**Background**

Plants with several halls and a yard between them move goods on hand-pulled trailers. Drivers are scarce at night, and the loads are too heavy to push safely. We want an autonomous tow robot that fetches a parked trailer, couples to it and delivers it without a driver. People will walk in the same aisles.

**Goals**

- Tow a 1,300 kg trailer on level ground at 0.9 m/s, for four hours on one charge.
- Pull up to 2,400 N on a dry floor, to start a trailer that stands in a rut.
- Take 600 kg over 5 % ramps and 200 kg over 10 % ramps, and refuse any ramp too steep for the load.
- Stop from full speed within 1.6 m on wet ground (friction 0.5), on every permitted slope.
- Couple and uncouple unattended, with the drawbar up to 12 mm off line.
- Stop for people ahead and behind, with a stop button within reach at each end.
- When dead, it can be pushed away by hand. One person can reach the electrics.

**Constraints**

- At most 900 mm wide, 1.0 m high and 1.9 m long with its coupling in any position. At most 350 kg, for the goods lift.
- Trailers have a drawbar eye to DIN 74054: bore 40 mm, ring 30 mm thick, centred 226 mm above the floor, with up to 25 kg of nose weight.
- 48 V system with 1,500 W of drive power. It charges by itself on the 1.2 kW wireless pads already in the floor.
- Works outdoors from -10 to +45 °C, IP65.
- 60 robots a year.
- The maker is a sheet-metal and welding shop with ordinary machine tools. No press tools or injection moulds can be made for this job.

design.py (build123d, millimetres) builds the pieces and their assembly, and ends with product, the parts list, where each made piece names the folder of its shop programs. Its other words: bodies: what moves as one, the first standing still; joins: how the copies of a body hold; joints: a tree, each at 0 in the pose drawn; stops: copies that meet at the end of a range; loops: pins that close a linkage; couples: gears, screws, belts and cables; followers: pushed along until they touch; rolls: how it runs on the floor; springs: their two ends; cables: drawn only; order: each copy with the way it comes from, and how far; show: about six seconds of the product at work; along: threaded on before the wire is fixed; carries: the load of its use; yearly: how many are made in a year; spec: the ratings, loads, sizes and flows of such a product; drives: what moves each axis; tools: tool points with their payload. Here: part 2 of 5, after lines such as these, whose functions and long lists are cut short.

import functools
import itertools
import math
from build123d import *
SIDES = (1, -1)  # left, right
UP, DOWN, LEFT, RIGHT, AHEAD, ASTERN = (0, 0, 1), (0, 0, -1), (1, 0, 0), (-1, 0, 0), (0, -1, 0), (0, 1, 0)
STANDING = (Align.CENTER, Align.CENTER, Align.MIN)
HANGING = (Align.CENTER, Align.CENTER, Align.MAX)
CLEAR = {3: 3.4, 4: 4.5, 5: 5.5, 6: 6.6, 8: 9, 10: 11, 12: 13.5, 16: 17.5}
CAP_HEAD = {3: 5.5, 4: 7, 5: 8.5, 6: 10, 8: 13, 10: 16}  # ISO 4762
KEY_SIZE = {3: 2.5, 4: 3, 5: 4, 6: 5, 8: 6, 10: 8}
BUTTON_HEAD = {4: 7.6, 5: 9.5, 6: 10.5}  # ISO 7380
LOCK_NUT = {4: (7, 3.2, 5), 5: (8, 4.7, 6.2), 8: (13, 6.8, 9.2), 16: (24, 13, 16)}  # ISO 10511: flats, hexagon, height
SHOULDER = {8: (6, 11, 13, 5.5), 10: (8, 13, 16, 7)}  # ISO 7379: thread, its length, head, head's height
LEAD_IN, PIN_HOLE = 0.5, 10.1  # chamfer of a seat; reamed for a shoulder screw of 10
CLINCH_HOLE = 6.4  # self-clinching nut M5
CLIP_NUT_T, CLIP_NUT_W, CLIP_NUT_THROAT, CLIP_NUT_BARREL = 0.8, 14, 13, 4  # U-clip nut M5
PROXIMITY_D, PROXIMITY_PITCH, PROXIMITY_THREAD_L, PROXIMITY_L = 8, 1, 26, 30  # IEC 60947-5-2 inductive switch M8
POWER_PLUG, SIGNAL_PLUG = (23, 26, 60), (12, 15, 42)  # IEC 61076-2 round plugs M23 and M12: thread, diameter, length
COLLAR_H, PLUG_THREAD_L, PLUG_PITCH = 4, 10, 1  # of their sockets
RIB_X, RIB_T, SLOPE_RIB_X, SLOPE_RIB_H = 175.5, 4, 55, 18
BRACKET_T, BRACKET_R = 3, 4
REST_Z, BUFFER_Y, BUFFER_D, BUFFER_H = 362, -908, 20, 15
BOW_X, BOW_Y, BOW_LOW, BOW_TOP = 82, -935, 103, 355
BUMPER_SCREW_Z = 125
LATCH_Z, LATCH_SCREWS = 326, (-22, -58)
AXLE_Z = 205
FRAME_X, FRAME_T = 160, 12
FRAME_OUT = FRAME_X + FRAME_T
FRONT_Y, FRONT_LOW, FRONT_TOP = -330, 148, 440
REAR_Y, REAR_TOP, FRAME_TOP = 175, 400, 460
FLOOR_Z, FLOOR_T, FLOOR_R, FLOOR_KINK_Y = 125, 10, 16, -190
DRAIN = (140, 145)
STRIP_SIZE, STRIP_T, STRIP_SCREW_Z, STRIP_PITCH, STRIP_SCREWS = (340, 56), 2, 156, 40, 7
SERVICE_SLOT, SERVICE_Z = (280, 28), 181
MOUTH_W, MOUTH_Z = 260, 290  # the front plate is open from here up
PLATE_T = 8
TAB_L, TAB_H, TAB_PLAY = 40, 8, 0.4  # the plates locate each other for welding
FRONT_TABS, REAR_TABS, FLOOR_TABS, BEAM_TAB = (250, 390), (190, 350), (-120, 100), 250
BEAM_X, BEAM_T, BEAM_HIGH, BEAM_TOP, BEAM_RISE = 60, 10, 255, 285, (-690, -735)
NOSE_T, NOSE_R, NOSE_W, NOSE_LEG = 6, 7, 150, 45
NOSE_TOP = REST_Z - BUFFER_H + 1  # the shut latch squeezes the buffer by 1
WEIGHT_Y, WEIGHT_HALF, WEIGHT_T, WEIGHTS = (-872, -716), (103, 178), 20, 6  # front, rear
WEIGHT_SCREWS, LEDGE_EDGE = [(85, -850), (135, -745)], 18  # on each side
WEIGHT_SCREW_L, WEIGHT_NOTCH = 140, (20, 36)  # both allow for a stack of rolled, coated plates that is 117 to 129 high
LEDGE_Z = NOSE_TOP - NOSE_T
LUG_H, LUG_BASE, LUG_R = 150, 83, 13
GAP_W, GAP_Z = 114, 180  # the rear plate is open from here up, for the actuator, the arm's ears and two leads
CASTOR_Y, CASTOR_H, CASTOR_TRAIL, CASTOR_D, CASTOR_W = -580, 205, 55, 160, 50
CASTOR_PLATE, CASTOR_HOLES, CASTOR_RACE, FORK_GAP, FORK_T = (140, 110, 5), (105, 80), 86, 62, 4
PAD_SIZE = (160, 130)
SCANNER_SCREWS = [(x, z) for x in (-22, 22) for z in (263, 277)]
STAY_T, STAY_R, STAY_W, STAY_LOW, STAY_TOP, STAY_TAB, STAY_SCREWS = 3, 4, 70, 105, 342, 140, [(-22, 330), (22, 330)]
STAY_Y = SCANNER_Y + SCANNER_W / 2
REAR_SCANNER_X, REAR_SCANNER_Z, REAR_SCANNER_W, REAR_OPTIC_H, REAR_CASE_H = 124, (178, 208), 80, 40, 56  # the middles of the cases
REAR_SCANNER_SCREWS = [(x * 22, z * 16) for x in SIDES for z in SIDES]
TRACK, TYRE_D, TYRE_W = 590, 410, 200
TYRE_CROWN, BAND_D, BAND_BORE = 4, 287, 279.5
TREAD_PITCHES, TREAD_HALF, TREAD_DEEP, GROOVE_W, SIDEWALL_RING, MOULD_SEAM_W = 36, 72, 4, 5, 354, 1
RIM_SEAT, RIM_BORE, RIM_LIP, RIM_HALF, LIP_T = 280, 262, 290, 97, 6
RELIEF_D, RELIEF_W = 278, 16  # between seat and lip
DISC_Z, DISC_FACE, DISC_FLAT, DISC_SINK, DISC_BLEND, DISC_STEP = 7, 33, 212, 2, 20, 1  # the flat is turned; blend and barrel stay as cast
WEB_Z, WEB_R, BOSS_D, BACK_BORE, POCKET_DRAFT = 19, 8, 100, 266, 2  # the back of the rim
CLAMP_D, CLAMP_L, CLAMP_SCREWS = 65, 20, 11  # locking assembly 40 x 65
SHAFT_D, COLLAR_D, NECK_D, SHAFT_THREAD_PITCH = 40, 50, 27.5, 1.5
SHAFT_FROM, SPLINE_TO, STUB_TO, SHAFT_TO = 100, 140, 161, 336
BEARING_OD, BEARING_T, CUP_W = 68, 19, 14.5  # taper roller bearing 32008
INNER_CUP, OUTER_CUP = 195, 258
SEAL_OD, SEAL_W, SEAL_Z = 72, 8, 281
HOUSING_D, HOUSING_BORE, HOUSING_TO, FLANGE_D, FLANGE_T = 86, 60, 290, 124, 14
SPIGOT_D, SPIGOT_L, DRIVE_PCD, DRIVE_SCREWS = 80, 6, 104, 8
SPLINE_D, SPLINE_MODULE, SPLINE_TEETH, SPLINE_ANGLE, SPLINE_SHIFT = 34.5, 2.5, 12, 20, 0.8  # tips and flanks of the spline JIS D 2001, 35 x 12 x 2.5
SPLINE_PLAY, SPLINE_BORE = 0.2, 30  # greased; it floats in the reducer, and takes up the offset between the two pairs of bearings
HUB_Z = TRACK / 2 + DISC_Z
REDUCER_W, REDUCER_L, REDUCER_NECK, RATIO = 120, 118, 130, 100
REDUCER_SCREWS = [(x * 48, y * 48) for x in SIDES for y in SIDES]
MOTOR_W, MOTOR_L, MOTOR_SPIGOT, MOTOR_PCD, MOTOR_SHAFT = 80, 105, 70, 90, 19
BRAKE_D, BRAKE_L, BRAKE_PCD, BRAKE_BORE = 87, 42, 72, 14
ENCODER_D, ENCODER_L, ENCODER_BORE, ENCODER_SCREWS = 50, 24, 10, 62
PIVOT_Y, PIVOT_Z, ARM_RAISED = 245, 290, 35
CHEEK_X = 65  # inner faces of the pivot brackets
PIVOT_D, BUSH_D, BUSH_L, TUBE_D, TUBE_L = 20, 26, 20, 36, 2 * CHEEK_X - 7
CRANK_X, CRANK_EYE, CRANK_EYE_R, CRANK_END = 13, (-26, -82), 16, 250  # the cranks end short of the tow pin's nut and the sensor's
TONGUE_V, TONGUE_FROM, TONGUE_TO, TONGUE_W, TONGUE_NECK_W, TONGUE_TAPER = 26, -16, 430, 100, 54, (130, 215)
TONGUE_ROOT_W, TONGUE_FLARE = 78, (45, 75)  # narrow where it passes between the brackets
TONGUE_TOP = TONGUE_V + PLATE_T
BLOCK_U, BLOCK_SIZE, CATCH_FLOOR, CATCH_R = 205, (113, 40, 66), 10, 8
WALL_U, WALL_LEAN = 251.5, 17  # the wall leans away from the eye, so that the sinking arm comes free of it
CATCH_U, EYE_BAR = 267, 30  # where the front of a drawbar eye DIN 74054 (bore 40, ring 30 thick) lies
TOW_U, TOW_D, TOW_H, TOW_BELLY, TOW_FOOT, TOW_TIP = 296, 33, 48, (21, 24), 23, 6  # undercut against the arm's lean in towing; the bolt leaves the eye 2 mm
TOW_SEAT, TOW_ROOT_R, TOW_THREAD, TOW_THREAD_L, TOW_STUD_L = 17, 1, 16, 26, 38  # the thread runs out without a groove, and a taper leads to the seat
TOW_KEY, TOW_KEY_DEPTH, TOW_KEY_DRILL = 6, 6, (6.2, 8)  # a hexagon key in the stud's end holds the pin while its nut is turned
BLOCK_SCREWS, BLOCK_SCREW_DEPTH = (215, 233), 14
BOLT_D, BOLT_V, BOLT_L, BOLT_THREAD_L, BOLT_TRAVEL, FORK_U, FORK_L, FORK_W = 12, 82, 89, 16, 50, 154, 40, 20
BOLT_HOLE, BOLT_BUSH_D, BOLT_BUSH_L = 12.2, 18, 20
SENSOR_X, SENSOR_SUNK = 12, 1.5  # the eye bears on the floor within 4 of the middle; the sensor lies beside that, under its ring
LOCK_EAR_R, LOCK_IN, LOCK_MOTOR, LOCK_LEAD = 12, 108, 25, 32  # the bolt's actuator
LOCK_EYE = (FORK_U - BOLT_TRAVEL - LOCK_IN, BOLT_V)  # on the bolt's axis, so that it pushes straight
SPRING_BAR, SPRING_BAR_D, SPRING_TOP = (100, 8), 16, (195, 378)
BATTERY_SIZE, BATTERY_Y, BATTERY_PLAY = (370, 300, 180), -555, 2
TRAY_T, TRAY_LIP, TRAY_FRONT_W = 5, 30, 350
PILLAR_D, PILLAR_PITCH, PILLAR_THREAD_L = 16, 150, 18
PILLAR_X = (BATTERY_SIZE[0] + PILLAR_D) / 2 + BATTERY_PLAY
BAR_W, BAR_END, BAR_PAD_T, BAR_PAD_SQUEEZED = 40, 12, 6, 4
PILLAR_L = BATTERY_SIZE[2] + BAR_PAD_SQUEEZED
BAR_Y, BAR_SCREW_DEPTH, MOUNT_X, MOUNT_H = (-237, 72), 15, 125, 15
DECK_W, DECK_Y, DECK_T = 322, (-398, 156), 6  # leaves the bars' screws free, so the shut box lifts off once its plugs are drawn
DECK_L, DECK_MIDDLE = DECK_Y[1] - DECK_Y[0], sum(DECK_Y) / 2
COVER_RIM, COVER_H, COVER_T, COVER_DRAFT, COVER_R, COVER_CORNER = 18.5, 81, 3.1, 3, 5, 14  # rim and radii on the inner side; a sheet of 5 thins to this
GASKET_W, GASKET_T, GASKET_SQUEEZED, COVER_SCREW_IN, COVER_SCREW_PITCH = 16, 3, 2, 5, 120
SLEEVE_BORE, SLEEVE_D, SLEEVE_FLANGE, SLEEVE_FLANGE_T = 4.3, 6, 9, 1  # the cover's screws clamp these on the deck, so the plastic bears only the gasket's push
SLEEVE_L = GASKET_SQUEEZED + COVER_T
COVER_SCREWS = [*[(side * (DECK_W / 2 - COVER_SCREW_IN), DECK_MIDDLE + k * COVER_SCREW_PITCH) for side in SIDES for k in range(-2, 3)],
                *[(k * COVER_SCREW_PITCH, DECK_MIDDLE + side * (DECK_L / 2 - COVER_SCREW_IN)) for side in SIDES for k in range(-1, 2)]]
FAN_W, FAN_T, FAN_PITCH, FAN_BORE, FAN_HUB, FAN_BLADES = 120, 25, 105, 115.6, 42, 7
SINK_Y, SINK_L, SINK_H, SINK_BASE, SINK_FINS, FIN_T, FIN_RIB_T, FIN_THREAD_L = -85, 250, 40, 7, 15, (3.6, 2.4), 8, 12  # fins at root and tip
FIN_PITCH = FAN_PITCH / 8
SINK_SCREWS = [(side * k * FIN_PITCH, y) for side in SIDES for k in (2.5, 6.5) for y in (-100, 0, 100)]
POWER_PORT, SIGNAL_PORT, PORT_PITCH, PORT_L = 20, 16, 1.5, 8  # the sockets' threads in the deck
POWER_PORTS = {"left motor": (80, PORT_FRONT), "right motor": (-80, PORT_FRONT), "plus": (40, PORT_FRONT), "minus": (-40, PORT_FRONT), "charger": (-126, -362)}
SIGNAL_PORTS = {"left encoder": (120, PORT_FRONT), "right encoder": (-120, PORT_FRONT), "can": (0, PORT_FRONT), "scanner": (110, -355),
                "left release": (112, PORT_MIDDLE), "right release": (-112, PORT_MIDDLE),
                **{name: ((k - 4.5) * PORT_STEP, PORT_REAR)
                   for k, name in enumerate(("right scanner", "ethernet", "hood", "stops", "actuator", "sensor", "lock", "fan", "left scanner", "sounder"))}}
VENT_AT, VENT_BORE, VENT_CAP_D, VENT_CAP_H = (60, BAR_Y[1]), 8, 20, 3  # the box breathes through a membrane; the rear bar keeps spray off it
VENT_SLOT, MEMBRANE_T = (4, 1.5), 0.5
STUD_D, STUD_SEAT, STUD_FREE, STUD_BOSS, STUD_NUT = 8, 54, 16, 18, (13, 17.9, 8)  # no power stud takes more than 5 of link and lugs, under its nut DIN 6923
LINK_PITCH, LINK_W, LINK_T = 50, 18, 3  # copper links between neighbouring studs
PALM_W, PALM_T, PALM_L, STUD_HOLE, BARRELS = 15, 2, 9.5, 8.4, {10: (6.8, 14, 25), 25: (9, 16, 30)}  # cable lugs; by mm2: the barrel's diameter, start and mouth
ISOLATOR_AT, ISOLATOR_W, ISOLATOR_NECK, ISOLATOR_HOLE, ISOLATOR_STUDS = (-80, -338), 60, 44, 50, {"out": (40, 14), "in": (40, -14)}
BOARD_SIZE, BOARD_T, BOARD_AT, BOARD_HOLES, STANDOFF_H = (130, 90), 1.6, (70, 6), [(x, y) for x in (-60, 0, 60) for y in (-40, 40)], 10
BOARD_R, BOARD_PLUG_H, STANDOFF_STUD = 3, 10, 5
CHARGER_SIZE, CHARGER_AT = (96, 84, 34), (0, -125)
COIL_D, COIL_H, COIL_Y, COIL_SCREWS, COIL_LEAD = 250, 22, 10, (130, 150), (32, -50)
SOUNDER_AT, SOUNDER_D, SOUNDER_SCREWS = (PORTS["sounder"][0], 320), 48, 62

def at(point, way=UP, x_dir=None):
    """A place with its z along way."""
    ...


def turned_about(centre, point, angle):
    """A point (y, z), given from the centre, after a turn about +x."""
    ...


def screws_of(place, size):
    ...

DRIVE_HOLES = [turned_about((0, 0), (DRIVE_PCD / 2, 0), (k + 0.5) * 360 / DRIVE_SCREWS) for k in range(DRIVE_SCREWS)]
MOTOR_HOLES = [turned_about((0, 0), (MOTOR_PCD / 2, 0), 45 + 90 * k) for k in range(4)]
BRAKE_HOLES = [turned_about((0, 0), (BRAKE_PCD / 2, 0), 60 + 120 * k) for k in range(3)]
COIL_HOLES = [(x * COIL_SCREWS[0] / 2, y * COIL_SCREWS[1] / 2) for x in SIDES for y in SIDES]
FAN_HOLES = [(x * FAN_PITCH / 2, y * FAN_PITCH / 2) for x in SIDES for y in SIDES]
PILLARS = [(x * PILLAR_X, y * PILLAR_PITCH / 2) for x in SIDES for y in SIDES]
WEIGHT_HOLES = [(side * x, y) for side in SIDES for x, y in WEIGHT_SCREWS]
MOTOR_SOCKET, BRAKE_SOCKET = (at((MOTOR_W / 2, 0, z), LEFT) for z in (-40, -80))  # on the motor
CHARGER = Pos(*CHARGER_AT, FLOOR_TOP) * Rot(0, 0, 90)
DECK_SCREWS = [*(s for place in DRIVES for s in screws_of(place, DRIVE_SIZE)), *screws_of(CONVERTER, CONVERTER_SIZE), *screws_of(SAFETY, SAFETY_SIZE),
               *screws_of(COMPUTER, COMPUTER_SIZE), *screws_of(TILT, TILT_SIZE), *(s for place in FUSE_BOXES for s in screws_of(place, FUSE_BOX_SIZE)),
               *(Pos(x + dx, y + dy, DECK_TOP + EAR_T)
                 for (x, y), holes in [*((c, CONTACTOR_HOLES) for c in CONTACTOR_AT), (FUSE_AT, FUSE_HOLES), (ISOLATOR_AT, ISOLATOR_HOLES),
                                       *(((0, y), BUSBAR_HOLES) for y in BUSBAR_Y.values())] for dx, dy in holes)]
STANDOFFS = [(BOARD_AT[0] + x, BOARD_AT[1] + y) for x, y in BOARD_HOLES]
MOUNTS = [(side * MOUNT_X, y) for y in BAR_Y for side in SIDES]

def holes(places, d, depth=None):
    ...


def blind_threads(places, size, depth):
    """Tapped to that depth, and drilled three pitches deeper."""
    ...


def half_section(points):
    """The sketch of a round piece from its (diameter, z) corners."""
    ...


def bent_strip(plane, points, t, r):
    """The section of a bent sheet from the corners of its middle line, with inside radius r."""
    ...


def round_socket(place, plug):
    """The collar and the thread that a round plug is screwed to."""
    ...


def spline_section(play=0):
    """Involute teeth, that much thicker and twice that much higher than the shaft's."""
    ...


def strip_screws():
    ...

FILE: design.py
def make_front_plate():
    """Drawn in (x, z). Hands, leads and the brakes' levers pass through its mouth, and dirt is swept out at the slot"""
    with BuildPart() as plate:
        with BuildSketch():
            with Locations((0, (FRONT_LOW + FRONT_TOP) / 2)):
                Rectangle(2 * FRAME_X, FRONT_TOP - FRONT_LOW)
            with Locations(*[(0, z) for z in FRONT_TABS]):
                Rectangle(2 * (FRAME_X + TAB_H), TAB_L)
            with Locations(*[(side * (BEAM_X + BEAM_T / 2), BEAM_TAB) for side in SIDES]):
                Rectangle(BEAM_T + TAB_PLAY, TAB_L + TAB_PLAY, mode=Mode.SUBTRACT)
            with Locations((0, SERVICE_Z)):
                SlotOverall(*SERVICE_SLOT, mode=Mode.SUBTRACT)
            with Locations((0, FRONT_TOP)):
                RectangleRounded(MOUTH_W, 2 * (FRONT_TOP - MOUTH_Z), 15, mode=Mode.SUBTRACT)
        extrude(amount=FRAME_T)
        holes([(x, STRIP_SCREW_Z) for x in strip_screws()], 5)
    return plate.part


def make_service_strip():
    with BuildPart() as strip:
        with BuildSketch():
            with Locations((0, FRONT_LOW + STRIP_SIZE[1] / 2)):
                RectangleRounded(*STRIP_SIZE, 3)
        extrude(amount=STRIP_T)
        holes([(x, STRIP_SCREW_Z) for x in strip_screws()], CLEAR[5])
    return strip.part


def make_rear_plate():
    """Drawn in (x, z)"""
    with BuildPart() as plate:
        with BuildSketch():
            with Locations((0, (FLOOR_Z + REAR_TOP) / 2)):
                Rectangle(2 * FRAME_X, REAR_TOP - FLOOR_Z)
            with Locations(*[(0, z) for z in REAR_TABS]):
                Rectangle(2 * (FRAME_X + TAB_H), TAB_L)
            with Locations(*[(side * (CHEEK_X + FRAME_T / 2), PIVOT_Z) for side in SIDES]):
                Rectangle(FRAME_T + TAB_PLAY, TAB_L + TAB_PLAY, mode=Mode.SUBTRACT)
            with Locations((0, REAR_TOP)):
                RectangleRounded(GAP_W, 2 * (REAR_TOP - GAP_Z), 15, mode=Mode.SUBTRACT)
        extrude(amount=FRAME_T)
        holes([SOUNDER_AT], 14)
        for side, z in zip(SIDES, REAR_SCANNER_Z):
            holes([(side * REAR_SCANNER_X, z)], SIGNAL_PLUG[1] + 5)
            holes([(side * REAR_SCANNER_X + dx, z + dz) for dx, dz in REAR_SCANNER_SCREWS], CLEAR[5])
        holes([(SOUNDER_AT[0], SOUNDER_AT[1] + side * SOUNDER_SCREWS / 2) for side in SIDES], 4)
    return plate.part


def make_floor_plate():
    """Rises toward the front like a skid"""
    rear, front = REAR_Y - FRAME_T, FRONT_Y + FRAME_T
    slope = math.atan2(FRONT_LOW - FLOOR_Z, FLOOR_KINK_Y - front)
    line = [(rear, FLOOR_Z + FLOOR_T / 2), (FLOOR_KINK_Y + FLOOR_T / 2 * math.tan(slope / 2), FLOOR_Z + FLOOR_T / 2),
            (front + FLOOR_T / 2 * math.sin(slope), FRONT_LOW + FLOOR_T / 2 * math.cos(slope))]
    with BuildPart() as floor:
        extrude(bent_strip(Plane.YZ, line, FLOOR_T, FLOOR_R), amount=FRAME_OUT, both=True)
        with BuildSketch():
            Rectangle(2 * FRAME_X, -2 * FRONT_Y)
            with Locations(*[(0, y) for y in FLOOR_TABS]):
                Rectangle(2 * (FRAME_X + TAB_H), TAB_L)
        extrude(amount=AXLE_Z, mode=Mode.INTERSECT)
        holes([(x, COIL_Y + y) for x, y in COIL_HOLES], 6)
        holes([COIL_LEAD], 18)
        holes([(side * DRAIN[0], DRAIN[1]) for side in SIDES], 12)
        holes([s.position for s in screws_of(CHARGER, CHARGER_SIZE)], 4)
    return floor.part


def make_nose_beam():
    """Drawn in (y, z); carries the battery, and steps up ahead of the castor to leave the scanner's plane free"""
    low, tip, step = CASTOR_H + FRAME_T, BOW_Y + NOSE_T, WEIGHT_Y[1]
    with BuildPart() as beam:
        with BuildSketch() as outline:
            Polygon((FRONT_Y, low), (FRONT_Y, BEAM_TOP), (step, BEAM_TOP), (step, LEDGE_Z), (tip, LEDGE_Z), (tip, BEAM_HIGH), (BEAM_RISE[1], BEAM_HIGH),
                    (BEAM_RISE[0], low), align=None)
            chamfer(outline.vertices().sort_by_distance((tip, LEDGE_Z, 0))[0], NOSE_R + 2)
            fillet(outline.vertices().sort_by_distance((step, BEAM_TOP, 0))[0], 10)
            with Locations((FRONT_Y, BEAM_TAB)):
                Rectangle(2 * TAB_H, TAB_L)
        extrude(amount=BEAM_T)
    return beam.part


def make_weight_ledge():
    """One lies on each beam and takes the counterweight's screws"""
    (near, front), (far, rear) = WEIGHT_SCREWS
    with BuildPart() as ledge:
        with BuildSketch() as outline:
            Polygon((BEAM_X, front - LEDGE_EDGE), (near + LEDGE_EDGE, front - LEDGE_EDGE), (far + LEDGE_EDGE, rear - LEDGE_EDGE),
                    (far + LEDGE_EDGE, rear + LEDGE_EDGE), (BEAM_X, rear + LEDGE_EDGE), align=None)
            fillet(outline.vertices(), 6)
        extrude(amount=BEAM_T)
        holes(WEIGHT_SCREWS, 10)
    return ledge.part


def make_counterweight():
    """Keeps the castor on the floor under the full pull; it tapers with the nose and is notched for the hood's slope ribs"""
    edge = list(zip(WEIGHT_HALF, WEIGHT_Y))
    with BuildPart() as weight:
        with BuildSketch() as outline:
            Polygon(*edge, *[(-x, y) for x, y in edge[::-1]], align=None)
            fillet(outline.vertices(), 15)
            with Locations(*[(side * (SLOPE_RIB_X + RIB_T / 2), WEIGHT_Y[0]) for side in SIDES]):
                SlotOverall(2 * WEIGHT_NOTCH[1], WEIGHT_NOTCH[0], rotation=90, mode=Mode.SUBTRACT)
        extrude(amount=WEIGHT_T)
        holes(WEIGHT_HOLES, CLEAR[10])
    return weight.part


def make_castor_pad():
    with BuildPart() as pad:
        with BuildSketch():
            RectangleRounded(*PAD_SIZE, 12)
        extrude(amount=FRAME_T)
        with GridLocations(*CASTOR_HOLES, 2, 2):  # castor plate 140 x 110, holes 105 x 80
            Hole(10 / 2)
    return pad.part


def make_nose_angle():
    """Carries the latch, the skirt's nose and the hood's buffer"""
    y, z = BOW_Y + NOSE_T / 2, NOSE_TOP - NOSE_T / 2
    with BuildPart() as angle:
        extrude(bent_strip(Plane.YZ, [(y, BEAM_HIGH), (y, z), (BOW_Y + NOSE_LEG, z)], NOSE_T, NOSE_R), amount=NOSE_W / 2, both=True)
        holes([at((0, y, LATCH_Z + dz), AHEAD) for dz in LATCH_SCREWS], 4, NOSE_T)
        holes([(0, BUFFER_Y, z)], 6, NOSE_T)
    return angle.part


def make_scanner_bulkhead():
    """Drawn in (x, z)"""
    with BuildPart() as plate:
        with BuildSketch():
            with Locations((0, (BEAM_HIGH + STAY_TOP) / 2)):
                Rectangle(2 * BEAM_X, STAY_TOP - BEAM_HIGH)
        extrude(amount=PLATE_T)
        holes(SCANNER_SCREWS + STAY_SCREWS, CLEAR[5])
    return plate.part


def make_scanner_stay():
    """Carries the scanner, guards it from below and holds the bumper band"""
    back, front, low = STAY_Y + STAY_T / 2, BOW_Y + STAY_T / 2, STAY_LOW + STAY_T / 2
    with BuildPart() as stay:
        extrude(bent_strip(Plane.YZ, [(back, STAY_TOP), (back, low), (front, low), (front, STAY_TAB)], STAY_T, STAY_R), amount=STAY_W / 2, both=True)
        holes([at((x, back, z), AHEAD) for x, z in SCANNER_SCREWS], CLEAR[5], 5)
        holes([at((0, front, BUMPER_SCREW_Z), AHEAD), *[at((x, back, z), AHEAD) for x, z in STAY_SCREWS]], CLINCH_HOLE, 5)
    return stay.part


def make_clevis_lug():
    """Two hold the arm's actuator"""
    with BuildPart() as lug:
        with BuildSketch():
            Polygon((0, LUG_R - LUG_BASE), (LUG_H, -LUG_R), (LUG_H, LUG_R), (0, LUG_R), align=None)
            with Locations((LUG_H, 0)):
                Circle(LUG_R)
        extrude(amount=PLATE_T)
        holes([(LUG_H, 0)], PIN_HOLE)
    return lug.part


def make_pivot_bracket():
    """Drawn in (y, z)."""
    with BuildPart() as bracket:
        with BuildSketch() as outline:
            Polygon((REAR_Y, PIVOT_Z - 85), (PIVOT_Y + 26, PIVOT_Z - 22), (PIVOT_Y + 26, PIVOT_Z + 14), (SPRING_TOP[0] + 12, SPRING_TOP[1] + 14),
                    (REAR_Y, SPRING_TOP[1] + 14), align=None)
            fillet(outline.vertices().group_by(Axis.X)[-1], 24)
            with Locations((REAR_Y, PIVOT_Z)):
                Rectangle(2 * TAB_H, TAB_L)
        extrude(amount=FRAME_T)
        holes([(PIVOT_Y, PIVOT_Z)], PIVOT_D)
        holes([SPRING_TOP], 6)
    return bracket.part


# ======== Wheels and their bearings

RIM_FACE, DISH_Z, POCKET_SLOPE = RIM_HALF + LIP_T, DISC_FACE + DISC_SINK, 2 * math.tan(math.radians(POCKET_DRAFT))
RIM_OUTSIDE = [(RIM_SEAT - 4, -RIM_HALF), (RIM_SEAT, 5 - RIM_HALF), (RIM_SEAT, RIM_HALF - RELIEF_W), (RELIEF_D, RIM_HALF - RELIEF_W), (RELIEF_D, RIM_HALF),
               (RIM_LIP, RIM_HALF), (RIM_LIP, RIM_FACE - 1), (RIM_LIP - 2, RIM_FACE)]
RIM_INSIDE = [(DISC_FLAT, DISH_Z), (DISC_FLAT - 2 * DISC_SINK, DISC_FACE), (CLAMP_D + 2, DISC_FACE), (CLAMP_D, DISC_FACE - 1), (CLAMP_D, DISC_FACE - CLAMP_L),
              (SHAFT_D, DISC_FACE - CLAMP_L), (SHAFT_D, DISC_Z + 1), (SHAFT_D + 2, DISC_Z)]
SPIGOT_Z, FLANGE_TO = FRAME_OUT - SPIGOT_L, FRAME_OUT + FLANGE_T
HOUSING_OUTSIDE = [(SPIGOT_D - 2, SPIGOT_Z), (SPIGOT_D - 0.04, SPIGOT_Z + 1), (SPIGOT_D - 0.04, FRAME_OUT), (FLANGE_D - 2, FRAME_OUT),
                   (FLANGE_D, FRAME_OUT + 1), (FLANGE_D, FLANGE_TO - 1), (FLANGE_D - 2, FLANGE_TO),
                   (HOUSING_D + 3, FLANGE_TO), (HOUSING_D, FLANGE_TO + 1.5), (HOUSING_D, HOUSING_TO - 1), (HOUSING_D - 2, HOUSING_TO)]
CUP_SEAT = BEARING_OD - 0.03  # P7
HOUSING_INSIDE = [(SEAL_OD + 1, HOUSING_TO), (SEAL_OD, HOUSING_TO - 1), (SEAL_OD, SEAL_Z), (BEARING_OD + 1, SEAL_Z), (CUP_SEAT, SEAL_Z - 0.5),
                  (CUP_SEAT, OUTER_CUP), (HOUSING_BORE, OUTER_CUP),
                  (HOUSING_BORE, INNER_CUP), (CUP_SEAT, INNER_CUP), (CUP_SEAT, SPIGOT_Z + 1), (BEARING_OD + 2, SPIGOT_Z)]
THREAD_TO, COLLAR_Z, SEAT_D = INNER_CUP - BEARING_T + 2, OUTER_CUP + BEARING_T, SHAFT_D + 0.02  # m6, for a ring that turns under its load
SHAFT_OUTSIDE = [(SPLINE_D - 4, SHAFT_FROM), (SPLINE_D, SHAFT_FROM + 2), (SPLINE_D, SPLINE_TO), (NECK_D, SPLINE_TO), (NECK_D, STUB_TO),
                 (SHAFT_D - 3, STUB_TO), (SHAFT_D, STUB_TO + 1.5), (SHAFT_D, THREAD_TO),
                 (SHAFT_D - 2.4, THREAD_TO), (SHAFT_D - 2.4, THREAD_TO + 3), (SEAT_D, THREAD_TO + 3), (SEAT_D, COLLAR_Z), (COLLAR_D - 2, COLLAR_Z),
                 (COLLAR_D, COLLAR_Z + 2.5), (COLLAR_D, HUB_Z),
                 (SHAFT_D - 0.03, HUB_Z), (SHAFT_D - 0.03, SHAFT_TO - 1.5), (SHAFT_D - 3, SHAFT_TO)]


def rim_pockets(stock=0):
    """The half sections of the two hollows that the sand leaves in the rim, with that much stock on its ends and its boss."""
    step_z = DISH_Z + DISC_BLEND
    step_d, boss_foot = RIM_BORE - (RIM_FACE - step_z) * POCKET_SLOPE, BOSS_D + 2 * (WEB_Z - DISC_Z)
    front = [(0, RIM_FACE + stock), (0, DISH_Z), (step_d - 2 * DISC_STEP - DISC_BLEND * POCKET_SLOPE, DISH_Z), (step_d - 2 * DISC_STEP, step_z),
             (step_d, step_z + DISC_STEP), (RIM_BORE + stock * POCKET_SLOPE, RIM_FACE + stock)]
    back = [(0, -RIM_HALF - stock), (BACK_BORE + stock * POCKET_SLOPE, -RIM_HALF - stock), (BACK_BORE - (RIM_HALF + WEB_Z) * POCKET_SLOPE, WEB_Z),
            (boss_foot, WEB_Z), (BOSS_D - 2 * stock, DISC_Z - stock), (0, DISC_Z - stock)]
    with BuildSketch(Plane.XZ) as pockets:
        for corners in (front, back):
            Polygon(*[(d / 2, z) for d, z in corners], align=None)
        fillet(pockets.vertices().filter_by(lambda v: v.X > 0 and abs(v.Y - DISH_Z) < 0.01), DISC_BLEND)
        fillet(pockets.vertices().filter_by(lambda v: abs(v.Y - WEB_Z) < 0.01), WEB_R)
    return pockets.sketch


def make_rim():
    """One casting: a deep barrel that blends into a flat disc. The tyre's seat, the faces and the bores for shaft and locking assembly 40 x 65 are turned."""
    with BuildPart() as rim:
        revolve(half_section([*RIM_OUTSIDE, (DISC_FLAT, RIM_FACE), *RIM_INSIDE, (BOSS_D, DISC_Z), (BOSS_D, -RIM_HALF)]), Axis.Z)
        revolve(rim_pockets(), Axis.Z, mode=Mode.SUBTRACT)
    return rim.part


def make_bearing_housing():
    with BuildPart() as housing:  # seats P7 for two bearings 32008 and H8 for the seal
        revolve(half_section(HOUSING_OUTSIDE + HOUSING_INSIDE), Axis.Z)
        holes([(x, y, FRAME_OUT) for x, y in DRIVE_HOLES], CLEAR[8])
    return housing.part


def make_wheel_shaft():
    with BuildPart() as shaft:
        revolve(half_section([(0, SHAFT_FROM), *SHAFT_OUTSIDE, (0, SHAFT_TO)]), Axis.Z)
        with BuildSketch(Plane.XY.offset(SHAFT_FROM)):
            Circle(SPLINE_D / 2)
            add(spline_section(), mode=Mode.SUBTRACT)
        extrude(amount=SPLINE_TO - SHAFT_FROM, mode=Mode.SUBTRACT)
    return shaft.part


# ======== Coupling

TUBE_OUTSIDE = [(TUBE_D - 1, -TUBE_L / 2), (TUBE_D, -TUBE_L / 2 + 0.5), (TUBE_D, TUBE_L / 2 - 0.5), (TUBE_D - 1, TUBE_L / 2)]

TUBE_INSIDE = [(BUSH_D + 1, TUBE_L / 2), (BUSH_D, TUBE_L / 2 - 0.5), (BUSH_D, -TUBE_L / 2 + 0.5), (BUSH_D + 1, -TUBE_L / 2)]
PIN_HALF, PIN_THREAD, PIN_THREAD_L, PIN_FLATS = CHEEK_X + FRAME_T, 16, 24, 24
PIN_OUTSIDE = [(28, -PIN_HALF - 8), (30, -PIN_HALF - 7), (30, -PIN_HALF), (PIVOT_D - 0.05, -PIN_HALF), (PIVOT_D - 0.05, PIN_HALF - 1.5),
               (PIVOT_D - 2, PIN_HALF - 0.5), (13, PIN_HALF - 0.5),
               (13, PIN_HALF + 3.5), (PIN_THREAD, PIN_HALF + 3.5), (PIN_THREAD, PIN_HALF + PIN_THREAD_L - 1.5), (13, PIN_HALF + PIN_THREAD_L)]
BOLT_OUTSIDE = [(8, -BOLT_THREAD_L), (10, 1 - BOLT_THREAD_L), (10, -3), (7.8, -3), (7.8, 0), (BOLT_D, 0), (BOLT_D, BOLT_L - 4), (BOLT_D - 4, BOLT_L)]
BAR_OUTSIDE = [(SPRING_BAR_D - 1, -PIN_HALF), (SPRING_BAR_D, 0.5 - PIN_HALF), (SPRING_BAR_D, PIN_HALF - 0.5), (SPRING_BAR_D - 1, PIN_HALF)]
BAR_THREAD_L = 14
TOW_CONE = [(TOW_D, TOW_BELLY[1]), (TOW_TIP, TOW_H)]
TOW_OUTSIDE = [(TOW_THREAD - 3, -TOW_STUD_L), (TOW_THREAD, 1.5 - TOW_STUD_L), (TOW_THREAD, -CATCH_FLOOR - 1), (TOW_SEAT - 0.04, 1 - CATCH_FLOOR),
               (TOW_SEAT - 0.04, 0), (TOW_FOOT, 0), (TOW_FOOT, 1.5), (TOW_D, TOW_BELLY[0]), *TOW_CONE]


def make_tongue():
    root, half, neck = TONGUE_ROOT_W / 2, TONGUE_W / 2, TONGUE_NECK_W / 2
    with BuildPart() as tongue:
        with BuildSketch() as outline:
            edge = [(TONGUE_FROM, root), (TONGUE_FLARE[0], root), (TONGUE_FLARE[1], half), (TONGUE_TAPER[0], half), (TONGUE_TAPER[1], neck),
                    (TONGUE_TO - neck, neck)]
            Polygon(*[(u, -w) for u, w in edge], *edge[::-1], align=None)
            fillet(outline.vertices().filter_by_position(Axis.X, TONGUE_FROM, TONGUE_TAPER[1]), 10)
            with Locations((TONGUE_TO - neck, 0)):
                Circle(neck)
            with Locations((TONGUE_TO - 42, 0)):
                SlotOverall(46, 18, mode=Mode.SUBTRACT)
        extrude(amount=PLATE_T)
        holes([(u, 0) for u in BLOCK_SCREWS], CLEAR[8])
        holes([(CATCH_U, SENSOR_X)], CLEAR[PROXIMITY_D])  # for the drawbar sensor
        holes([(TOW_U, 0)], CLEAR[TOW_THREAD])  # for the tow pin
    return tongue.part


def make_crank():
    """Drawn in (u, v): a rib under the tongue, the lever that the arm's actuator pushes, and an ear for the bolt's actuator."""
    (u, v), (ear_u, ear_v) = CRANK_EYE, LOCK_EYE
    with BuildPart() as crank:
        with BuildSketch() as outline:
            Polygon((TONGUE_FROM, TONGUE_V), (TONGUE_FROM, TONGUE_TOP + 6), (ear_u + 10, ear_v - 5), (ear_u - 10, ear_v + 5),
                    (TONGUE_FROM - 2 * LOCK_EAR_R, TONGUE_TOP), (u - CRANK_EYE_R, v), (u + 11, v - 11), (40, -20),
                    (TONGUE_TAPER[0], -8), (CRANK_END, TONGUE_V - 8), (CRANK_END, TONGUE_V), align=None)
            fillet(outline.vertices().sort_by_distance((40, -20, 0))[0], 30)
            with Locations(CRANK_EYE):
                Circle(CRANK_EYE_R)
            with Locations(LOCK_EYE):
                Circle(LOCK_EAR_R)
        extrude(amount=PLATE_T)
        holes([(0, 0)], TUBE_D + 0.3)
        holes([SPRING_BAR], SPRING_BAR_D + 0.3)
        holes([CRANK_EYE, LOCK_EYE], PIN_HOLE)
    return crank.part


def make_pivot_tube():
    with BuildPart() as tube:
        revolve(half_section(TUBE_OUTSIDE + TUBE_INSIDE), Axis.Z)
    return tube.part


def make_pivot_pin():
    with BuildPart() as pin:
        revolve(half_section([(0, PIN_OUTSIDE[0][1]), *PIN_OUTSIDE, (0, PIN_OUTSIDE[-1][1])]), Axis.Z)
        with Locations(*[(0, side * PIN_FLATS, -PIN_HALF - 1) for side in SIDES]):  # for a spanner
            Box(2 * PIN_FLATS, PIN_FLATS, 10, align=HANGING, mode=Mode.SUBTRACT)
    return pin.part


def make_spring_bar():
    with BuildPart() as bar:
        revolve(half_section([(0, -PIN_HALF), *BAR_OUTSIDE, (0, PIN_HALF)]), Axis.Z)
        blind_threads([(0, 0, side * PIN_HALF) for side in SIDES], 6, BAR_THREAD_L)
    return bar.part


def make_catch_block():
    """The drawbar's eye lies on its floor, between the wall and the tow pin, under the bolt. x is u, and z = 0 lies on the tongue."""
    long, wide, high = BLOCK_SIZE
    end, brow = BLOCK_U + long, WALL_U - (high - CATCH_FLOOR) * math.tan(math.radians(WALL_LEAN))
    bore = at((BLOCK_U, 0, BOLT_V - TONGUE_TOP), RIGHT)
    with BuildPart() as block:
        with BuildSketch(Plane.XZ) as outline:
            Polygon((BLOCK_U, 0), (end, 0), (end, CATCH_FLOOR), (WALL_U, CATCH_FLOOR), (brow, high), (BLOCK_U, high), align=None)
            fillet(outline.vertices().sort_by_distance((WALL_U, CATCH_FLOOR, 0))[0], CATCH_R)
            chamfer([*outline.vertices().group_by(Axis.Y)[-1], outline.vertices().sort_by_distance((end, CATCH_FLOOR, 0))[0]], 3)
        extrude(amount=wide / 2, both=True)
        holes([bore], BOLT_HOLE)
        holes([bore], BOLT_BUSH_D, BOLT_BUSH_L - 2)  # H7 for the bolt's bush
        blind_threads([(u, 0, 0) for u in BLOCK_SCREWS], 8, BLOCK_SCREW_DEPTH)
        holes([(CATCH_U, SENSOR_X, 0)], PROXIMITY_D, CATCH_FLOOR + CATCH_R)  # M8 x 1 for the sensor
        with Locations((TOW_U, 0, CATCH_FLOOR)):  # H7 for the tow pin, countersunk to clear its fillet
            CounterSinkHole(TOW_SEAT / 2, TOW_SEAT / 2 + TOW_ROOT_R, counter_sink_angle=90)
    return block.part


def make_tow_pin():
    """Hardened and round, so that the eye of 40 bears on a curve and swivels; z = 0 lies on the block's floor"""
    with BuildPart() as pin:
        revolve(half_section([(0, -TOW_STUD_L), *TOW_OUTSIDE, (0, TOW_H)]), Axis.Z)
        fillet(pin.edges().filter_by(GeomType.CIRCLE).filter_by_position(Axis.Z, 0, 0).sort_by(SortBy.RADIUS)[0], TOW_ROOT_R)
        holes([(0, 0, -TOW_STUD_L)], *TOW_KEY_DRILL)
        key_socket(TOW_KEY, TOW_KEY_DEPTH - TOW_STUD_L, TOW_KEY_DEPTH)
    return pin.part


def make_lock_bolt():
    with BuildPart() as bolt:
        revolve(half_section([(0, -BOLT_THREAD_L), *BOLT_OUTSIDE, (0, BOLT_L)]), Axis.Z)
    return bolt.part


# ======== Battery tray and electrics deck

def make_battery_tray():
    """Welded across the nose beams; its front corners are cut back to clear the skirt."""
    mid, half = TRAY_T / 2, PILLAR_X + BAR_END
    y = BATTERY_SIZE[1] / 2 + BATTERY_PLAY + mid
    edge = [(TRAY_FRONT_W / 2, -y - mid), (TRAY_FRONT_W / 2, 3 * TRAY_T - y), (half, -PILLAR_PITCH / 2 - BAR_END), (half, y + mid)]
    with BuildPart() as tray:
        extrude(bent_strip(Plane.YZ, [(-y, TRAY_LIP), (-y, mid), (y, mid), (y, TRAY_LIP)], TRAY_T, TRAY_T), amount=half, both=True)
        with BuildSketch():
            Polygon(*edge, *[(-x, y) for x, y in edge[::-1]], align=None)
        extrude(amount=TRAY_LIP, mode=Mode.INTERSECT)
        holes(PILLARS, CLEAR[8])
        holes([(0, 0)], 20)  # drain
    return tray.part


def make_battery_pillar():
    """Four stand on the tray, hold the battery sideways and carry its bars."""
    with BuildPart() as pillar:
        Cylinder(PILLAR_D / 2, PILLAR_L, align=STANDING)
        chamfer(pillar.edges().filter_by(GeomType.CIRCLE), LEAD_IN)
        blind_threads([(0, 0, 0), (0, 0, PILLAR_L)], 8, PILLAR_THREAD_L)
    return pillar.part


def make_battery_bar():
    """Clamps the battery through its foam pad."""
    with BuildPart() as bar:
        with BuildSketch():
            RectangleRounded(2 * (PILLAR_X + BAR_END), BAR_W, BAR_END)
        extrude(amount=PLATE_T)
        holes([(side * PILLAR_X, 0) for side in SIDES], CLEAR[8])
    return bar.part


def make_deck_bar():
    """Ties the side plates together and carries the deck's rubber mounts."""
    with BuildPart() as bar:
        with BuildSketch():
            RectangleRounded(2 * FRAME_OUT + 4, BAR_W, 4)
        extrude(amount=PLATE_T)
        holes([(side * (FRAME_X + FRAME_T / 2), 0) for side in SIDES], CLEAR[6])
        holes([(side * MOUNT_X, 0) for side in SIDES], 6)
    return bar.part


def make_battery_pad():
    with BuildPart() as pad:
        with BuildSketch():
            RectangleRounded(BATTERY_SIZE[0] - 30, BAR_W - 4, 4)
        extrude(amount=BAR_PAD_T)
    return pad.part


def make_deck_plate():
    """Floor of the electrics box: the units give it their heat, and every lead from outside plugs into it from below."""
    with BuildPart() as deck:
        with BuildSketch():
            with Locations((0, DECK_MIDDLE)):
                RectangleRounded(DECK_W, DECK_L, 6)
        extrude(amount=DECK_T)
        holes(POWER_PORTS.values(), POWER_PORT)
        holes([*SIGNAL_PORTS.values(), VENT_AT], SIGNAL_PORT)
        holes(MOUNTS, CLEAR[6])
        holes([*COVER_SCREWS, *[(s.position.X, s.position.Y) for s in DECK_SCREWS], *[(x, SINK_Y + y) for x, y in SINK_SCREWS]], 4)
        holes(STANDOFFS, 3)
    return deck.part


def sink_outline():
    """The corners (x, z) of the heat sink's profile; two thick ribs take the fan's screws."""
    corners = []
    for k in range(SINK_FINS):
        x = (k - (SINK_FINS - 1) / 2) * FIN_PITCH
        root, tip = (FIN_RIB_T, FIN_RIB_T) if abs(x) == FAN_PITCH / 2 else FIN_T
        corners += [(x - root / 2, SINK_BASE), (x - tip / 2, SINK_H), (x + tip / 2, SINK_H), (x + root / 2, SINK_BASE)]
    return [(corners[0][0], 0), *corners, (corners[-1][0], 0)]


def make_heat_sink():
    """Hangs under the deck, outside the sealed box, on a film of heat paste."""
    with BuildPart() as sink:
        with BuildSketch(Plane.XZ):
            Polygon(*sink_outline()[::-1], align=None)
        extrude(amount=SINK_L / 2, both=True)
        holes(SINK_SCREWS, CLEAR[4])
        blind_threads([(x, y, SINK_H) for x, y in FAN_HOLES], 4, FIN_THREAD_L)
    return sink.part


def make_deck_gasket():
    with BuildPart() as gasket:
        with BuildSketch():
            with Locations((0, DECK_MIDDLE)):
                RectangleRounded(DECK_W, DECK_L, 6)
                RectangleRounded(DECK_W - 2 * GASKET_W, DECK_L - 2 * GASKET_W, COVER_CORNER, mode=Mode.SUBTRACT)
        extrude(amount=GASKET_T)
        holes(COVER_SCREWS, CLEAR[SLEEVE_D])
    return gasket.part


def cover_form(skin, base):
    """The cover's inner face, or one that lies skin outside it, on a slab that reaches base below the rim."""
    with BuildPart() as form:
        with BuildSketch(Plane.XY.offset(skin)):
            with Locations((0, DECK_MIDDLE)):
                RectangleRounded(DECK_W - 2 * (COVER_RIM - skin), DECK_L - 2 * (COVER_RIM - skin), COVER_CORNER + skin)
        extrude(amount=COVER_H - COVER_T, taper=COVER_DRAFT)
        fillet(form.edges().group_by(Axis.Z)[-1], COVER_R + skin)
        with BuildSketch(Plane.XY.offset(skin)):
            with Locations((0, DECK_MIDDLE)):
                RectangleRounded(DECK_W, DECK_L, 6)
        extrude(amount=-skin - base)
        fillet(form.faces().filter_by(Plane.XY).sort_by(Axis.Z)[1].inner_wires()[0].edges(), COVER_R - skin)
    return form.part


def make_deck_cover():
    """Vacuum-formed in one skin, so that its rim presses the gasket all round."""
    with BuildPart() as cover:
        add(cover_form(COVER_T, 0))
        add(cover_form(0, COVER_T), mode=Mode.SUBTRACT)
        holes(COVER_SCREWS, CLEAR[SLEEVE_D])
        holes([ISOLATOR_AT], ISOLATOR_HOLE)
    return cover.part


def make_copper_link():
    """Carries 100 A from one power stud to the next."""
    with BuildPart() as link:
        with BuildSketch():
            SlotCenterToCenter(LINK_PITCH, LINK_W)
        extrude(amount=LINK_T)
        holes([(side * LINK_PITCH / 2, 0) for side in SIDES], CLEAR[STUD_D])
    return link.part


def make_io_board():
    """Shares out the 24 V, switches lamps, work light and sounder, and signals the actuators, on orders over CAN."""
    with BuildPart() as board:
        with BuildSketch():
            RectangleRounded(*BOARD_SIZE, BOARD_R)
        extrude(amount=BOARD_T)
        holes(BOARD_HOLES, 3.2)
    return board.part


# ======== Standard fasteners

def key_socket(size, top, depth):
    with Locations((0, 0, top)):
        add(Solid.extrude(Face(Wire.make_polygon([turned_about((0, 0), (size / math.sqrt(3), 0), 60 * k) for k in range(6)])), (0, 0, -depth)),
            mode=Mode.SUBTRACT)


@functools.cache
def make_cap_screw(d, length):
    with BuildPart() as screw:  # ISO 4762
        head = CAP_HEAD[d]
        revolve(half_section([(0, -length), (0.8 * d, -length), (d, 0.1 * d - length), (d, 0), (head, 0), (head, 0.9 * d), (head - 0.2 * d, d), (0, d)]),
                Axis.Z)
        key_socket(KEY_SIZE[d], d, 0.55 * d)
    return screw.part


@functools.cache
def make_button_screw(d, length):
    head, high = BUTTON_HEAD[d] / 2, 0.55 * d
    with BuildPart() as screw:  # ISO 7380
        with BuildSketch(Plane.XZ):
            with BuildLine():
                Polyline((0.4 * d, high), (0, high), (0, -length), (0.4 * d, -length), (d / 2, 0.1 * d - length), (d / 2, 0), (head, 0), (head, 0.08 * d))
                RadiusArc((0.4 * d, high), (head, 0.08 * d), 1.1 * d)
            make_face()
        revolve(axis=Axis.Z)
        key_socket(KEY_SIZE[d - 1], high, 0.35 * d)
    return screw.part


@functools.cache
def make_low_head_screw():
    with BuildPart() as screw:  # M5 x 12; leaves 2 mm to the hood's flank
        revolve(half_section([(0, -12), (4, -12), (5, -11.5), (5, 0), (9, 0), (9, 1.5), (0, 1.5)]), Axis.Z)
        key_socket(3, 1.5, 2)
    return screw.part


def make_countersunk_screw(d, length):
    with BuildPart() as screw:  # ISO 10642
        revolve(half_section([(0, -length), (0.8 * d, -length), (d, 0.1 * d - length), (d, -0.62 * d), (2.24 * d, 0), (0, 0)]), Axis.Z)
        key_socket(KEY_SIZE[d - 1], 0, 0.4 * d)
    return screw.part


def make_hexagon_screw(length):
    with BuildPart() as screw:  # ISO 4017 M10
        with BuildSketch():
            RegularPolygon(8, 6, major_radius=False)
        extrude(amount=6.4)
        Cylinder(5, length, align=HANGING)
    return screw.part


@functools.cache
def make_shoulder_screw(d, length):
    thread, long, head, high = SHOULDER[d]
    with BuildPart() as screw:  # ISO 7379, f9 shoulder
        revolve(half_section([(0, -length - long), (thread - 1, -length - long), (thread, 0.5 - length - long), (thread, -length), (d - 0.04, -length),
                              (d - 0.04, 0), (head, 0), (head, high - 0.6), (head - 1.2, high), (0, high)]), Axis.Z)
        key_socket(d / 2, high, 0.6 * high)
    return screw.part


@functools.cache
def make_lock_nut(d):
    flats, hexagon, high = LOCK_NUT[d]
    with BuildPart() as nut:
        with BuildSketch():
            RegularPolygon(flats / 2, 6, major_radius=False)
        extrude(amount=hexagon)
        Cylinder(0.47 * flats, high, align=STANDING)
        Hole(d / 2)
    return nut.part


def make_panel_nut(d, flats, high):
    with BuildPart() as nut:
        with BuildSketch():
            RegularPolygon(flats / 2, 6, major_radius=False)
        extrude(amount=high)
        Hole(d / 2)
    return nut.part


def make_ring(outside, bore, high):
    with BuildPart() as ring:
        Cylinder(outside / 2, high, align=STANDING)
        Hole(bore / 2)
    return ring.part


def make_clinch_nut():
    with BuildPart() as nut:
        revolve(half_section([(5, -0.9), (CLINCH_HOLE, -0.9), (CLINCH_HOLE, 0), (8.7, 0), (8.7, 2), (5, 2)]), Axis.Z)
    return nut.part


def make_clip_nut():
    """Sprung over the edge of a flange, which lies toward -y; z = 0 bears on the skirt."""
    t, back = CLIP_NUT_T, -BRACKET_T - 2 * CLIP_NUT_T
    with BuildPart() as nut:
        line = [(CLIP_NUT_W / 2, -t / 2), (-CLIP_NUT_THROAT - t / 2, -t / 2), (-CLIP_NUT_THROAT - t / 2, back + t / 2), (CLIP_NUT_W / 2, back + t / 2)]
        extrude(bent_strip(Plane.YZ, line, t, 1), amount=CLIP_NUT_W / 2, both=True)
        with Locations((0, 0, back)):
            Cylinder(3.3, CLIP_NUT_BARREL, align=HANGING)
        Hole(5 / 2)
        holes([(0, 0, 0)], 7, t)
    return nut.part


def make_flange_nut():
    flats, flange, high = STUD_NUT
    with BuildPart() as nut:
        with BuildSketch():
            RegularPolygon(flats / 2, 6, major_radius=False)
        extrude(amount=high)
        revolve(half_section([(0, 0), (flange, 0), (flange, 1.2), (flats - 1, 2.4), (0, 2.4)]), Axis.Z)
        Hole(STUD_D / 2)
    return nut.part


def make_cable_lug(section):
    """The palm lies on z = 0 round the stud; the cable leaves along x."""
    d, start, mouth = BARRELS[section]
    with BuildPart() as lug:
        with BuildSketch():
            Circle(PALM_W / 2)
            Rectangle(PALM_L, PALM_W, align=(Align.MIN, Align.CENTER))
            Circle(STUD_HOLE / 2, mode=Mode.SUBTRACT)
        extrude(amount=PALM_T)
        for x, wide, high in ((PALM_L, PALM_W, PALM_T), (start, 0.7 * d, 0.7 * d)):
            with BuildSketch(Plane.YZ.offset(x)):
                Rectangle(wide, high, align=(Align.CENTER, Align.MIN))
        loft()
        with Locations(at((start, 0, d / 2), LEFT)):
            Cylinder(d / 2, mouth - start, align=STANDING)
    return lug.part


def make_flanged_bush(bore, outside, long, flange):
    """The flange's underside lies on z = 0."""
    with BuildPart() as bush:
        revolve(half_section([(bore, 3 - long), (outside - 1, 3 - long), (outside + 0.03, 3.5 - long), (outside + 0.03, 0), (flange, 0), (flange, 3),
                              (bore, 3)]), Axis.Z)
    return bush.part


def make_cover_spacer():
    """Stands on the deck and reaches through gasket and cover; its flange holds the cover down."""
    top = SLEEVE_L + SLEEVE_FLANGE_T
    with BuildPart() as sleeve:
        revolve(half_section([(SLEEVE_BORE, 0), (SLEEVE_D - 0.6, 0), (SLEEVE_D, 0.3), (SLEEVE_D, SLEEVE_L), (SLEEVE_FLANGE, SLEEVE_L), (SLEEVE_FLANGE, top),
                              (SLEEVE_BORE, top)]), Axis.Z)
    return sleeve.part


def make_standoff():
    with BuildPart() as standoff:
        with BuildSketch():
            RegularPolygon(2.75, 6, major_radius=False)
        extrude(amount=STANDOFF_H)
        Cylinder(1.5, STANDOFF_STUD, align=HANGING)
        holes([(0, 0, STANDOFF_H)], 3, 7)
    return standoff.part


def make_rubber_mount(tapped):
    with BuildPart() as mount:
        Cylinder(BUFFER_D / 2, BUFFER_H, align=STANDING)
        Cylinder(3, 8, align=HANGING)
        if tapped:
            holes([(0, 0, BUFFER_H)], 6, 7)
    return mount.part


def make_panel_socket(d, plug):
    """Screwed into the deck; an O-ring under its hexagon seals it."""
    with BuildPart() as socket:
        with BuildSketch():
            RegularPolygon(d / 2 + 3, 6, major_radius=False)
        extrude(amount=COLLAR_H)
        Cylinder(d / 2, PORT_L, align=HANGING)
        Cylinder(plug[0] / 2, COLLAR_H + PLUG_THREAD_L, align=STANDING)
    return socket.part


def make_vent_plug():
    """Screwed into the deck like a signal socket. Air passes the slots under its cap and the membrane that closes its bore, and water doesn't."""
    with BuildPart() as vent:
        with BuildSketch():
            RegularPolygon(SIGNAL_PORT / 2 + 3, 6, major_radius=False)
        extrude(amount=COLLAR_H)
        Cylinder(SIGNAL_PORT / 2, PORT_L, align=HANGING)
        Cylinder(VENT_CAP_D / 2, COLLAR_H + VENT_CAP_H, align=STANDING)
        with Locations((0, 0, COLLAR_H)):
            for turn in (0, 90):
                Box(2 * VENT_CAP_D, *VENT_SLOT, rotation=(0, 0, turn), align=STANDING, mode=Mode.SUBTRACT)
        with Locations((0, 0, COLLAR_H - MEMBRANE_T)):
            Cylinder(VENT_BORE / 2, COLLAR_H + PORT_L, align=HANGING, mode=Mode.SUBTRACT)
    return vent.part


def make_round_plug(plug):
    """In its socket's place."""
    bore, d, long = plug
    with BuildPart() as body:
        revolve(half_section([(bore, COLLAR_H), (d, COLLAR_H), (d, 0.4 * long), (0.9 * d, 0.4 * long), (0.9 * d, 0.8 * long), (0.55 * d, COLLAR_H + long),
                              (0, COLLAR_H + long), (0, COLLAR_H + PLUG_THREAD_L + 1), (bore, COLLAR_H + PLUG_THREAD_L + 1)]), Axis.Z)
    return body.part


# ======== Bought: running gear

def make_tyre():
    """Solid rubber with a turf tread of diamond blocks and notched shoulders."""
    r, bore, half, step = TYRE_D / 2, (BAND_D + 0.1) / 2, TYRE_W / 2, 360 / TREAD_PITCHES
    edge, floor, field = r - TYRE_CROWN, r - TYRE_CROWN - TREAD_DEEP, TREAD_HALF - GROOVE_W / 2
    row, long = TREAD_HALF / 3, math.pi * r / TREAD_PITCHES - 0.6 * GROOVE_W
    blocks = []
    for k in range(-3, 4):
        with BuildPart() as block:
            with BuildSketch(Plane.YZ.offset(r - 10)):
                Polygon((-long, k * row), (0, (k - 1) * row + GROOVE_W), (long, k * row), (0, (k + 1) * row - GROOVE_W), align=None)
            extrude(amount=12)
            Cylinder(r - (r - edge) * (k / 3) ** 2, 2 * field, rotation=(0, 0, 180), mode=Mode.INTERSECT)  # the crown
        blocks.append(block.part.rotate(Axis.Z, k % 2 * step / 2))
    with BuildPart() as tyre:
        with BuildSketch(Plane.XZ):
            with BuildLine():
                Line((bore, -RIM_HALF), (bore, RIM_HALF))
                Line((floor, -TREAD_HALF), (floor, TREAD_HALF))
                for s in SIDES:
                    Line((bore, s * RIM_HALF), (RIM_LIP / 2 + 1, s * RIM_HALF))
                    ThreePointArc((RIM_LIP / 2 + 1, s * RIM_HALF), (r - 35, s * half), (r - 13, s * (half - 4)))
                    ThreePointArc((r - 13, s * (half - 4)), (r - 7, s * (half - 14)), (edge, s * TREAD_HALF))
                    Line((edge, s * TREAD_HALF), (floor, s * TREAD_HALF))
            make_face()
        revolve(axis=Axis.Z)
        with Locations(*[(0, 0, s * (half - 1.2)) for s in SIDES]):  # the ring on each sidewall
            Torus(SIDEWALL_RING / 2, 1.8)
        with BuildPart(mode=Mode.PRIVATE) as notches:
            with BuildSketch(Plane.XZ):
                for s in SIDES:
                    Polygon((floor + 1, s * (TREAD_HALF - 1)), (r + 1, s * (TREAD_HALF - 1)), (r + 1, s * (half + 1)), (r - 24, s * (half + 1)),
                            (r - 13, s * (half - 14)), (floor + 1, s * (TREAD_HALF + 2)), align=None)
            extrude(amount=GROOVE_W / 2, both=True)
        with Locations(Rot(0, 0, step / 4)), PolarLocations(0, TREAD_PITCHES):
            add(notches.part, mode=Mode.SUBTRACT)
        with Locations(Rot(0, 0, step / 4)), PolarLocations(0, TREAD_PITCHES):
            add(blocks)
        revolve(half_section([(2 * floor - 1, -MOULD_SEAM_W / 2), (TYRE_D - 0.4, -MOULD_SEAM_W / 2), (TYRE_D - 0.4, MOULD_SEAM_W / 2),
                              (2 * floor - 1, MOULD_SEAM_W / 2)]), Axis.Z)  # the mould's seam
    return tyre.part


def make_locking_assembly():
    """Two tapered rings that eleven M6 screws spread between shaft and hub."""
    with BuildPart() as clamp:
        add(make_ring(CLAMP_D + 0.03, SHAFT_D - 0.06, CLAMP_L))
        with Locations((0, 0, CLAMP_L)), PolarLocations((CLAMP_D + SHAFT_D) / 4, CLAMP_SCREWS):
            add(make_cap_screw(6, 2))
    return clamp.part


def make_bearing_cup():
    with BuildPart() as cup:
        revolve(half_section([(56.6, 0), (BEARING_OD - 2, 0), (BEARING_OD, 1), (BEARING_OD, CUP_W), (63.7, CUP_W)]), Axis.Z)
    return cup.part


def make_bearing_cone():
    """Inner ring with its rollers and cage, drawn as their envelope."""
    with BuildPart() as cone:
        revolve(half_section([(SHAFT_D, 0), (47, 0), (47, 2), (57.5, 2), (64.1, 15.5), (54, 17), (54, BEARING_T), (SHAFT_D + 2, BEARING_T),
                              (SHAFT_D, BEARING_T - 1)]), Axis.Z)
    return cone.part


def make_shaft_seal():
    with BuildPart() as seal:  # the spring's side faces the grease at z = 0
        revolve(half_section([(SEAL_OD + 0.3, 0), (SEAL_OD + 0.3, SEAL_W), (COLLAR_D, SEAL_W), (COLLAR_D, 7), (53, 5.5), (COLLAR_D, 2.5), (COLLAR_D, 1.5),
                              (56, 1), (57, 6), (68, 6), (68, 0)]), Axis.Z)
    return seal.part


def make_shaft_nut():
    with BuildPart() as nut:  # KM8, self-locking
        revolve(half_section([(SHAFT_D, 0), (50, 0), (58, 2), (58, 9), (SHAFT_D, 9)]), Axis.Z)
        with PolarLocations(29, 4):
            Box(5, 6, 20, mode=Mode.SUBTRACT)
    return nut.part


def keyed_bore(place, d, long, wide, high, mode=Mode.SUBTRACT):
    """A bore with its keyway toward +x, or the shaft with its key that fills it."""
    with Locations(place):
        Cylinder(d / 2, long, align=STANDING, mode=mode)
        Box(d / 2 + high, wide, long, align=(Align.MIN, Align.CENTER, Align.MIN), mode=mode)


def make_reducer_case():
    """z = 0 lies on the side plate; the planetary stage sits in the neck, along x."""
    neck = Plane((0, 0, -REDUCER_L / 2), x_dir=(0, 0, 1), z_dir=(1, 0, 0))
    with BuildPart() as case:
        with BuildSketch():
            RectangleRounded(REDUCER_W, REDUCER_W, 22)
        extrude(amount=-REDUCER_L)
        Cylinder(SPIGOT_D / 2 - 0.02, 5, align=STANDING)
        chamfer(case.edges().group_by(Axis.Z)[-1], LEAD_IN)
        with BuildSketch(neck):
            Circle(43)
        extrude(amount=REDUCER_NECK)
        with BuildSketch(neck.offset(REDUCER_NECK)):
            RectangleRounded(88, 88, 8)
        extrude(amount=-18)
        Hole(25.1)
        with Locations((0, 0, -REDUCER_L / 2)):
            Cylinder(50, 60, mode=Mode.SUBTRACT)
        holes([neck.offset(REDUCER_NECK)], 32.2, REDUCER_NECK - 40)
        holes([neck.offset(REDUCER_NECK)], MOTOR_SPIGOT, 4)
        holes([neck.offset(REDUCER_NECK).location * Pos(x, y) for x, y in MOTOR_HOLES], 5, 15)
        holes(DRIVE_HOLES, 8, 18)
        holes(REDUCER_SCREWS, 6, 16)
    return case.part


def make_reducer_output():
    with BuildPart() as output:
        Cylinder(25, REDUCER_L, align=HANGING)
        with Locations((0, 0, -REDUCER_L / 2)):  # the shoulders between its own two bearings
            Cylinder(29, 59.9)
        with Locations((0, 0, -REDUCER_L / 2 - 13)):  # crown wheel
            Cylinder(48, 14, align=HANGING)
        with BuildSketch():
            add(spline_section(SPLINE_PLAY))
            Circle(SPLINE_BORE / 2)
        extrude(amount=SHAFT_FROM - FRAME_X - 3, mode=Mode.SUBTRACT)
        mouth = SPLINE_TO - FRAME_X + 2
        revolve(half_section([(0, 0), (SPLINE_D + 4, 0), (SPLINE_D + 2, -1), (SPLINE_D + 2, mouth + 3), (SPLINE_BORE - 1, mouth - 0.5), (0, mouth - 0.5)]), Axis.Z,
                mode=Mode.SUBTRACT)  # lead-in
    return output.part


def make_reducer_input():
    """In the motor's place: z = 0 is the motor's face."""
    with BuildPart() as shaft:
        revolve(half_section([(0, 5), (32, 5), (32, REDUCER_NECK - 52), (24, REDUCER_NECK - 52), (24, REDUCER_NECK - 30), (0, REDUCER_NECK - 30)]), Axis.Z)
        keyed_bore((0, 0, 5), MOTOR_SHAFT, 32, 6, 2.8)
    return shaft.part

def make_motor_stator():
    with BuildPart() as stator:
        with BuildSketch():
            RectangleRounded(MOTOR_W, MOTOR_W, 5)
        extrude(amount=-MOTOR_L)
        with Locations(*[(x * MOTOR_W / 2, y * MOTOR_W / 2, -8) for x in SIDES for y in SIDES]):  # room for the screws' driver
            Cylinder(17, MOTOR_L, align=HANGING, mode=Mode.SUBTRACT)
        Cylinder(MOTOR_SPIGOT / 2 - 0.02, 3, align=STANDING)
        round_socket(MOTOR_SOCKET, POWER_PLUG)
        round_socket(BRAKE_SOCKET, SIGNAL_PLUG)
        holes(MOTOR_HOLES, CLEAR[5], 8)
        Hole(10.05)
        holes([(0, 0, -MOTOR_L / 2)], 43, 34)
        holes([(x, y, -MOTOR_L) for x, y in BRAKE_HOLES], 4, 11)
    return stator.part


def make_motor_rotor():
    with BuildPart() as rotor:
        Cylinder(10, MOTOR_L, align=HANGING)
        with Locations((0, 0, -MOTOR_L / 2)):  # magnets
            Cylinder(21, 67)
        keyed_bore((0, 0, 0), MOTOR_SHAFT, 35, 6, 2.5, Mode.ADD)
        keyed_bore((0, 0, -MOTOR_L - 26), BRAKE_BORE, 26, 5, 2, Mode.ADD)
        Cylinder(ENCODER_BORE / 2, MOTOR_L + BRAKE_L + 18, align=HANGING)
    return rotor.part
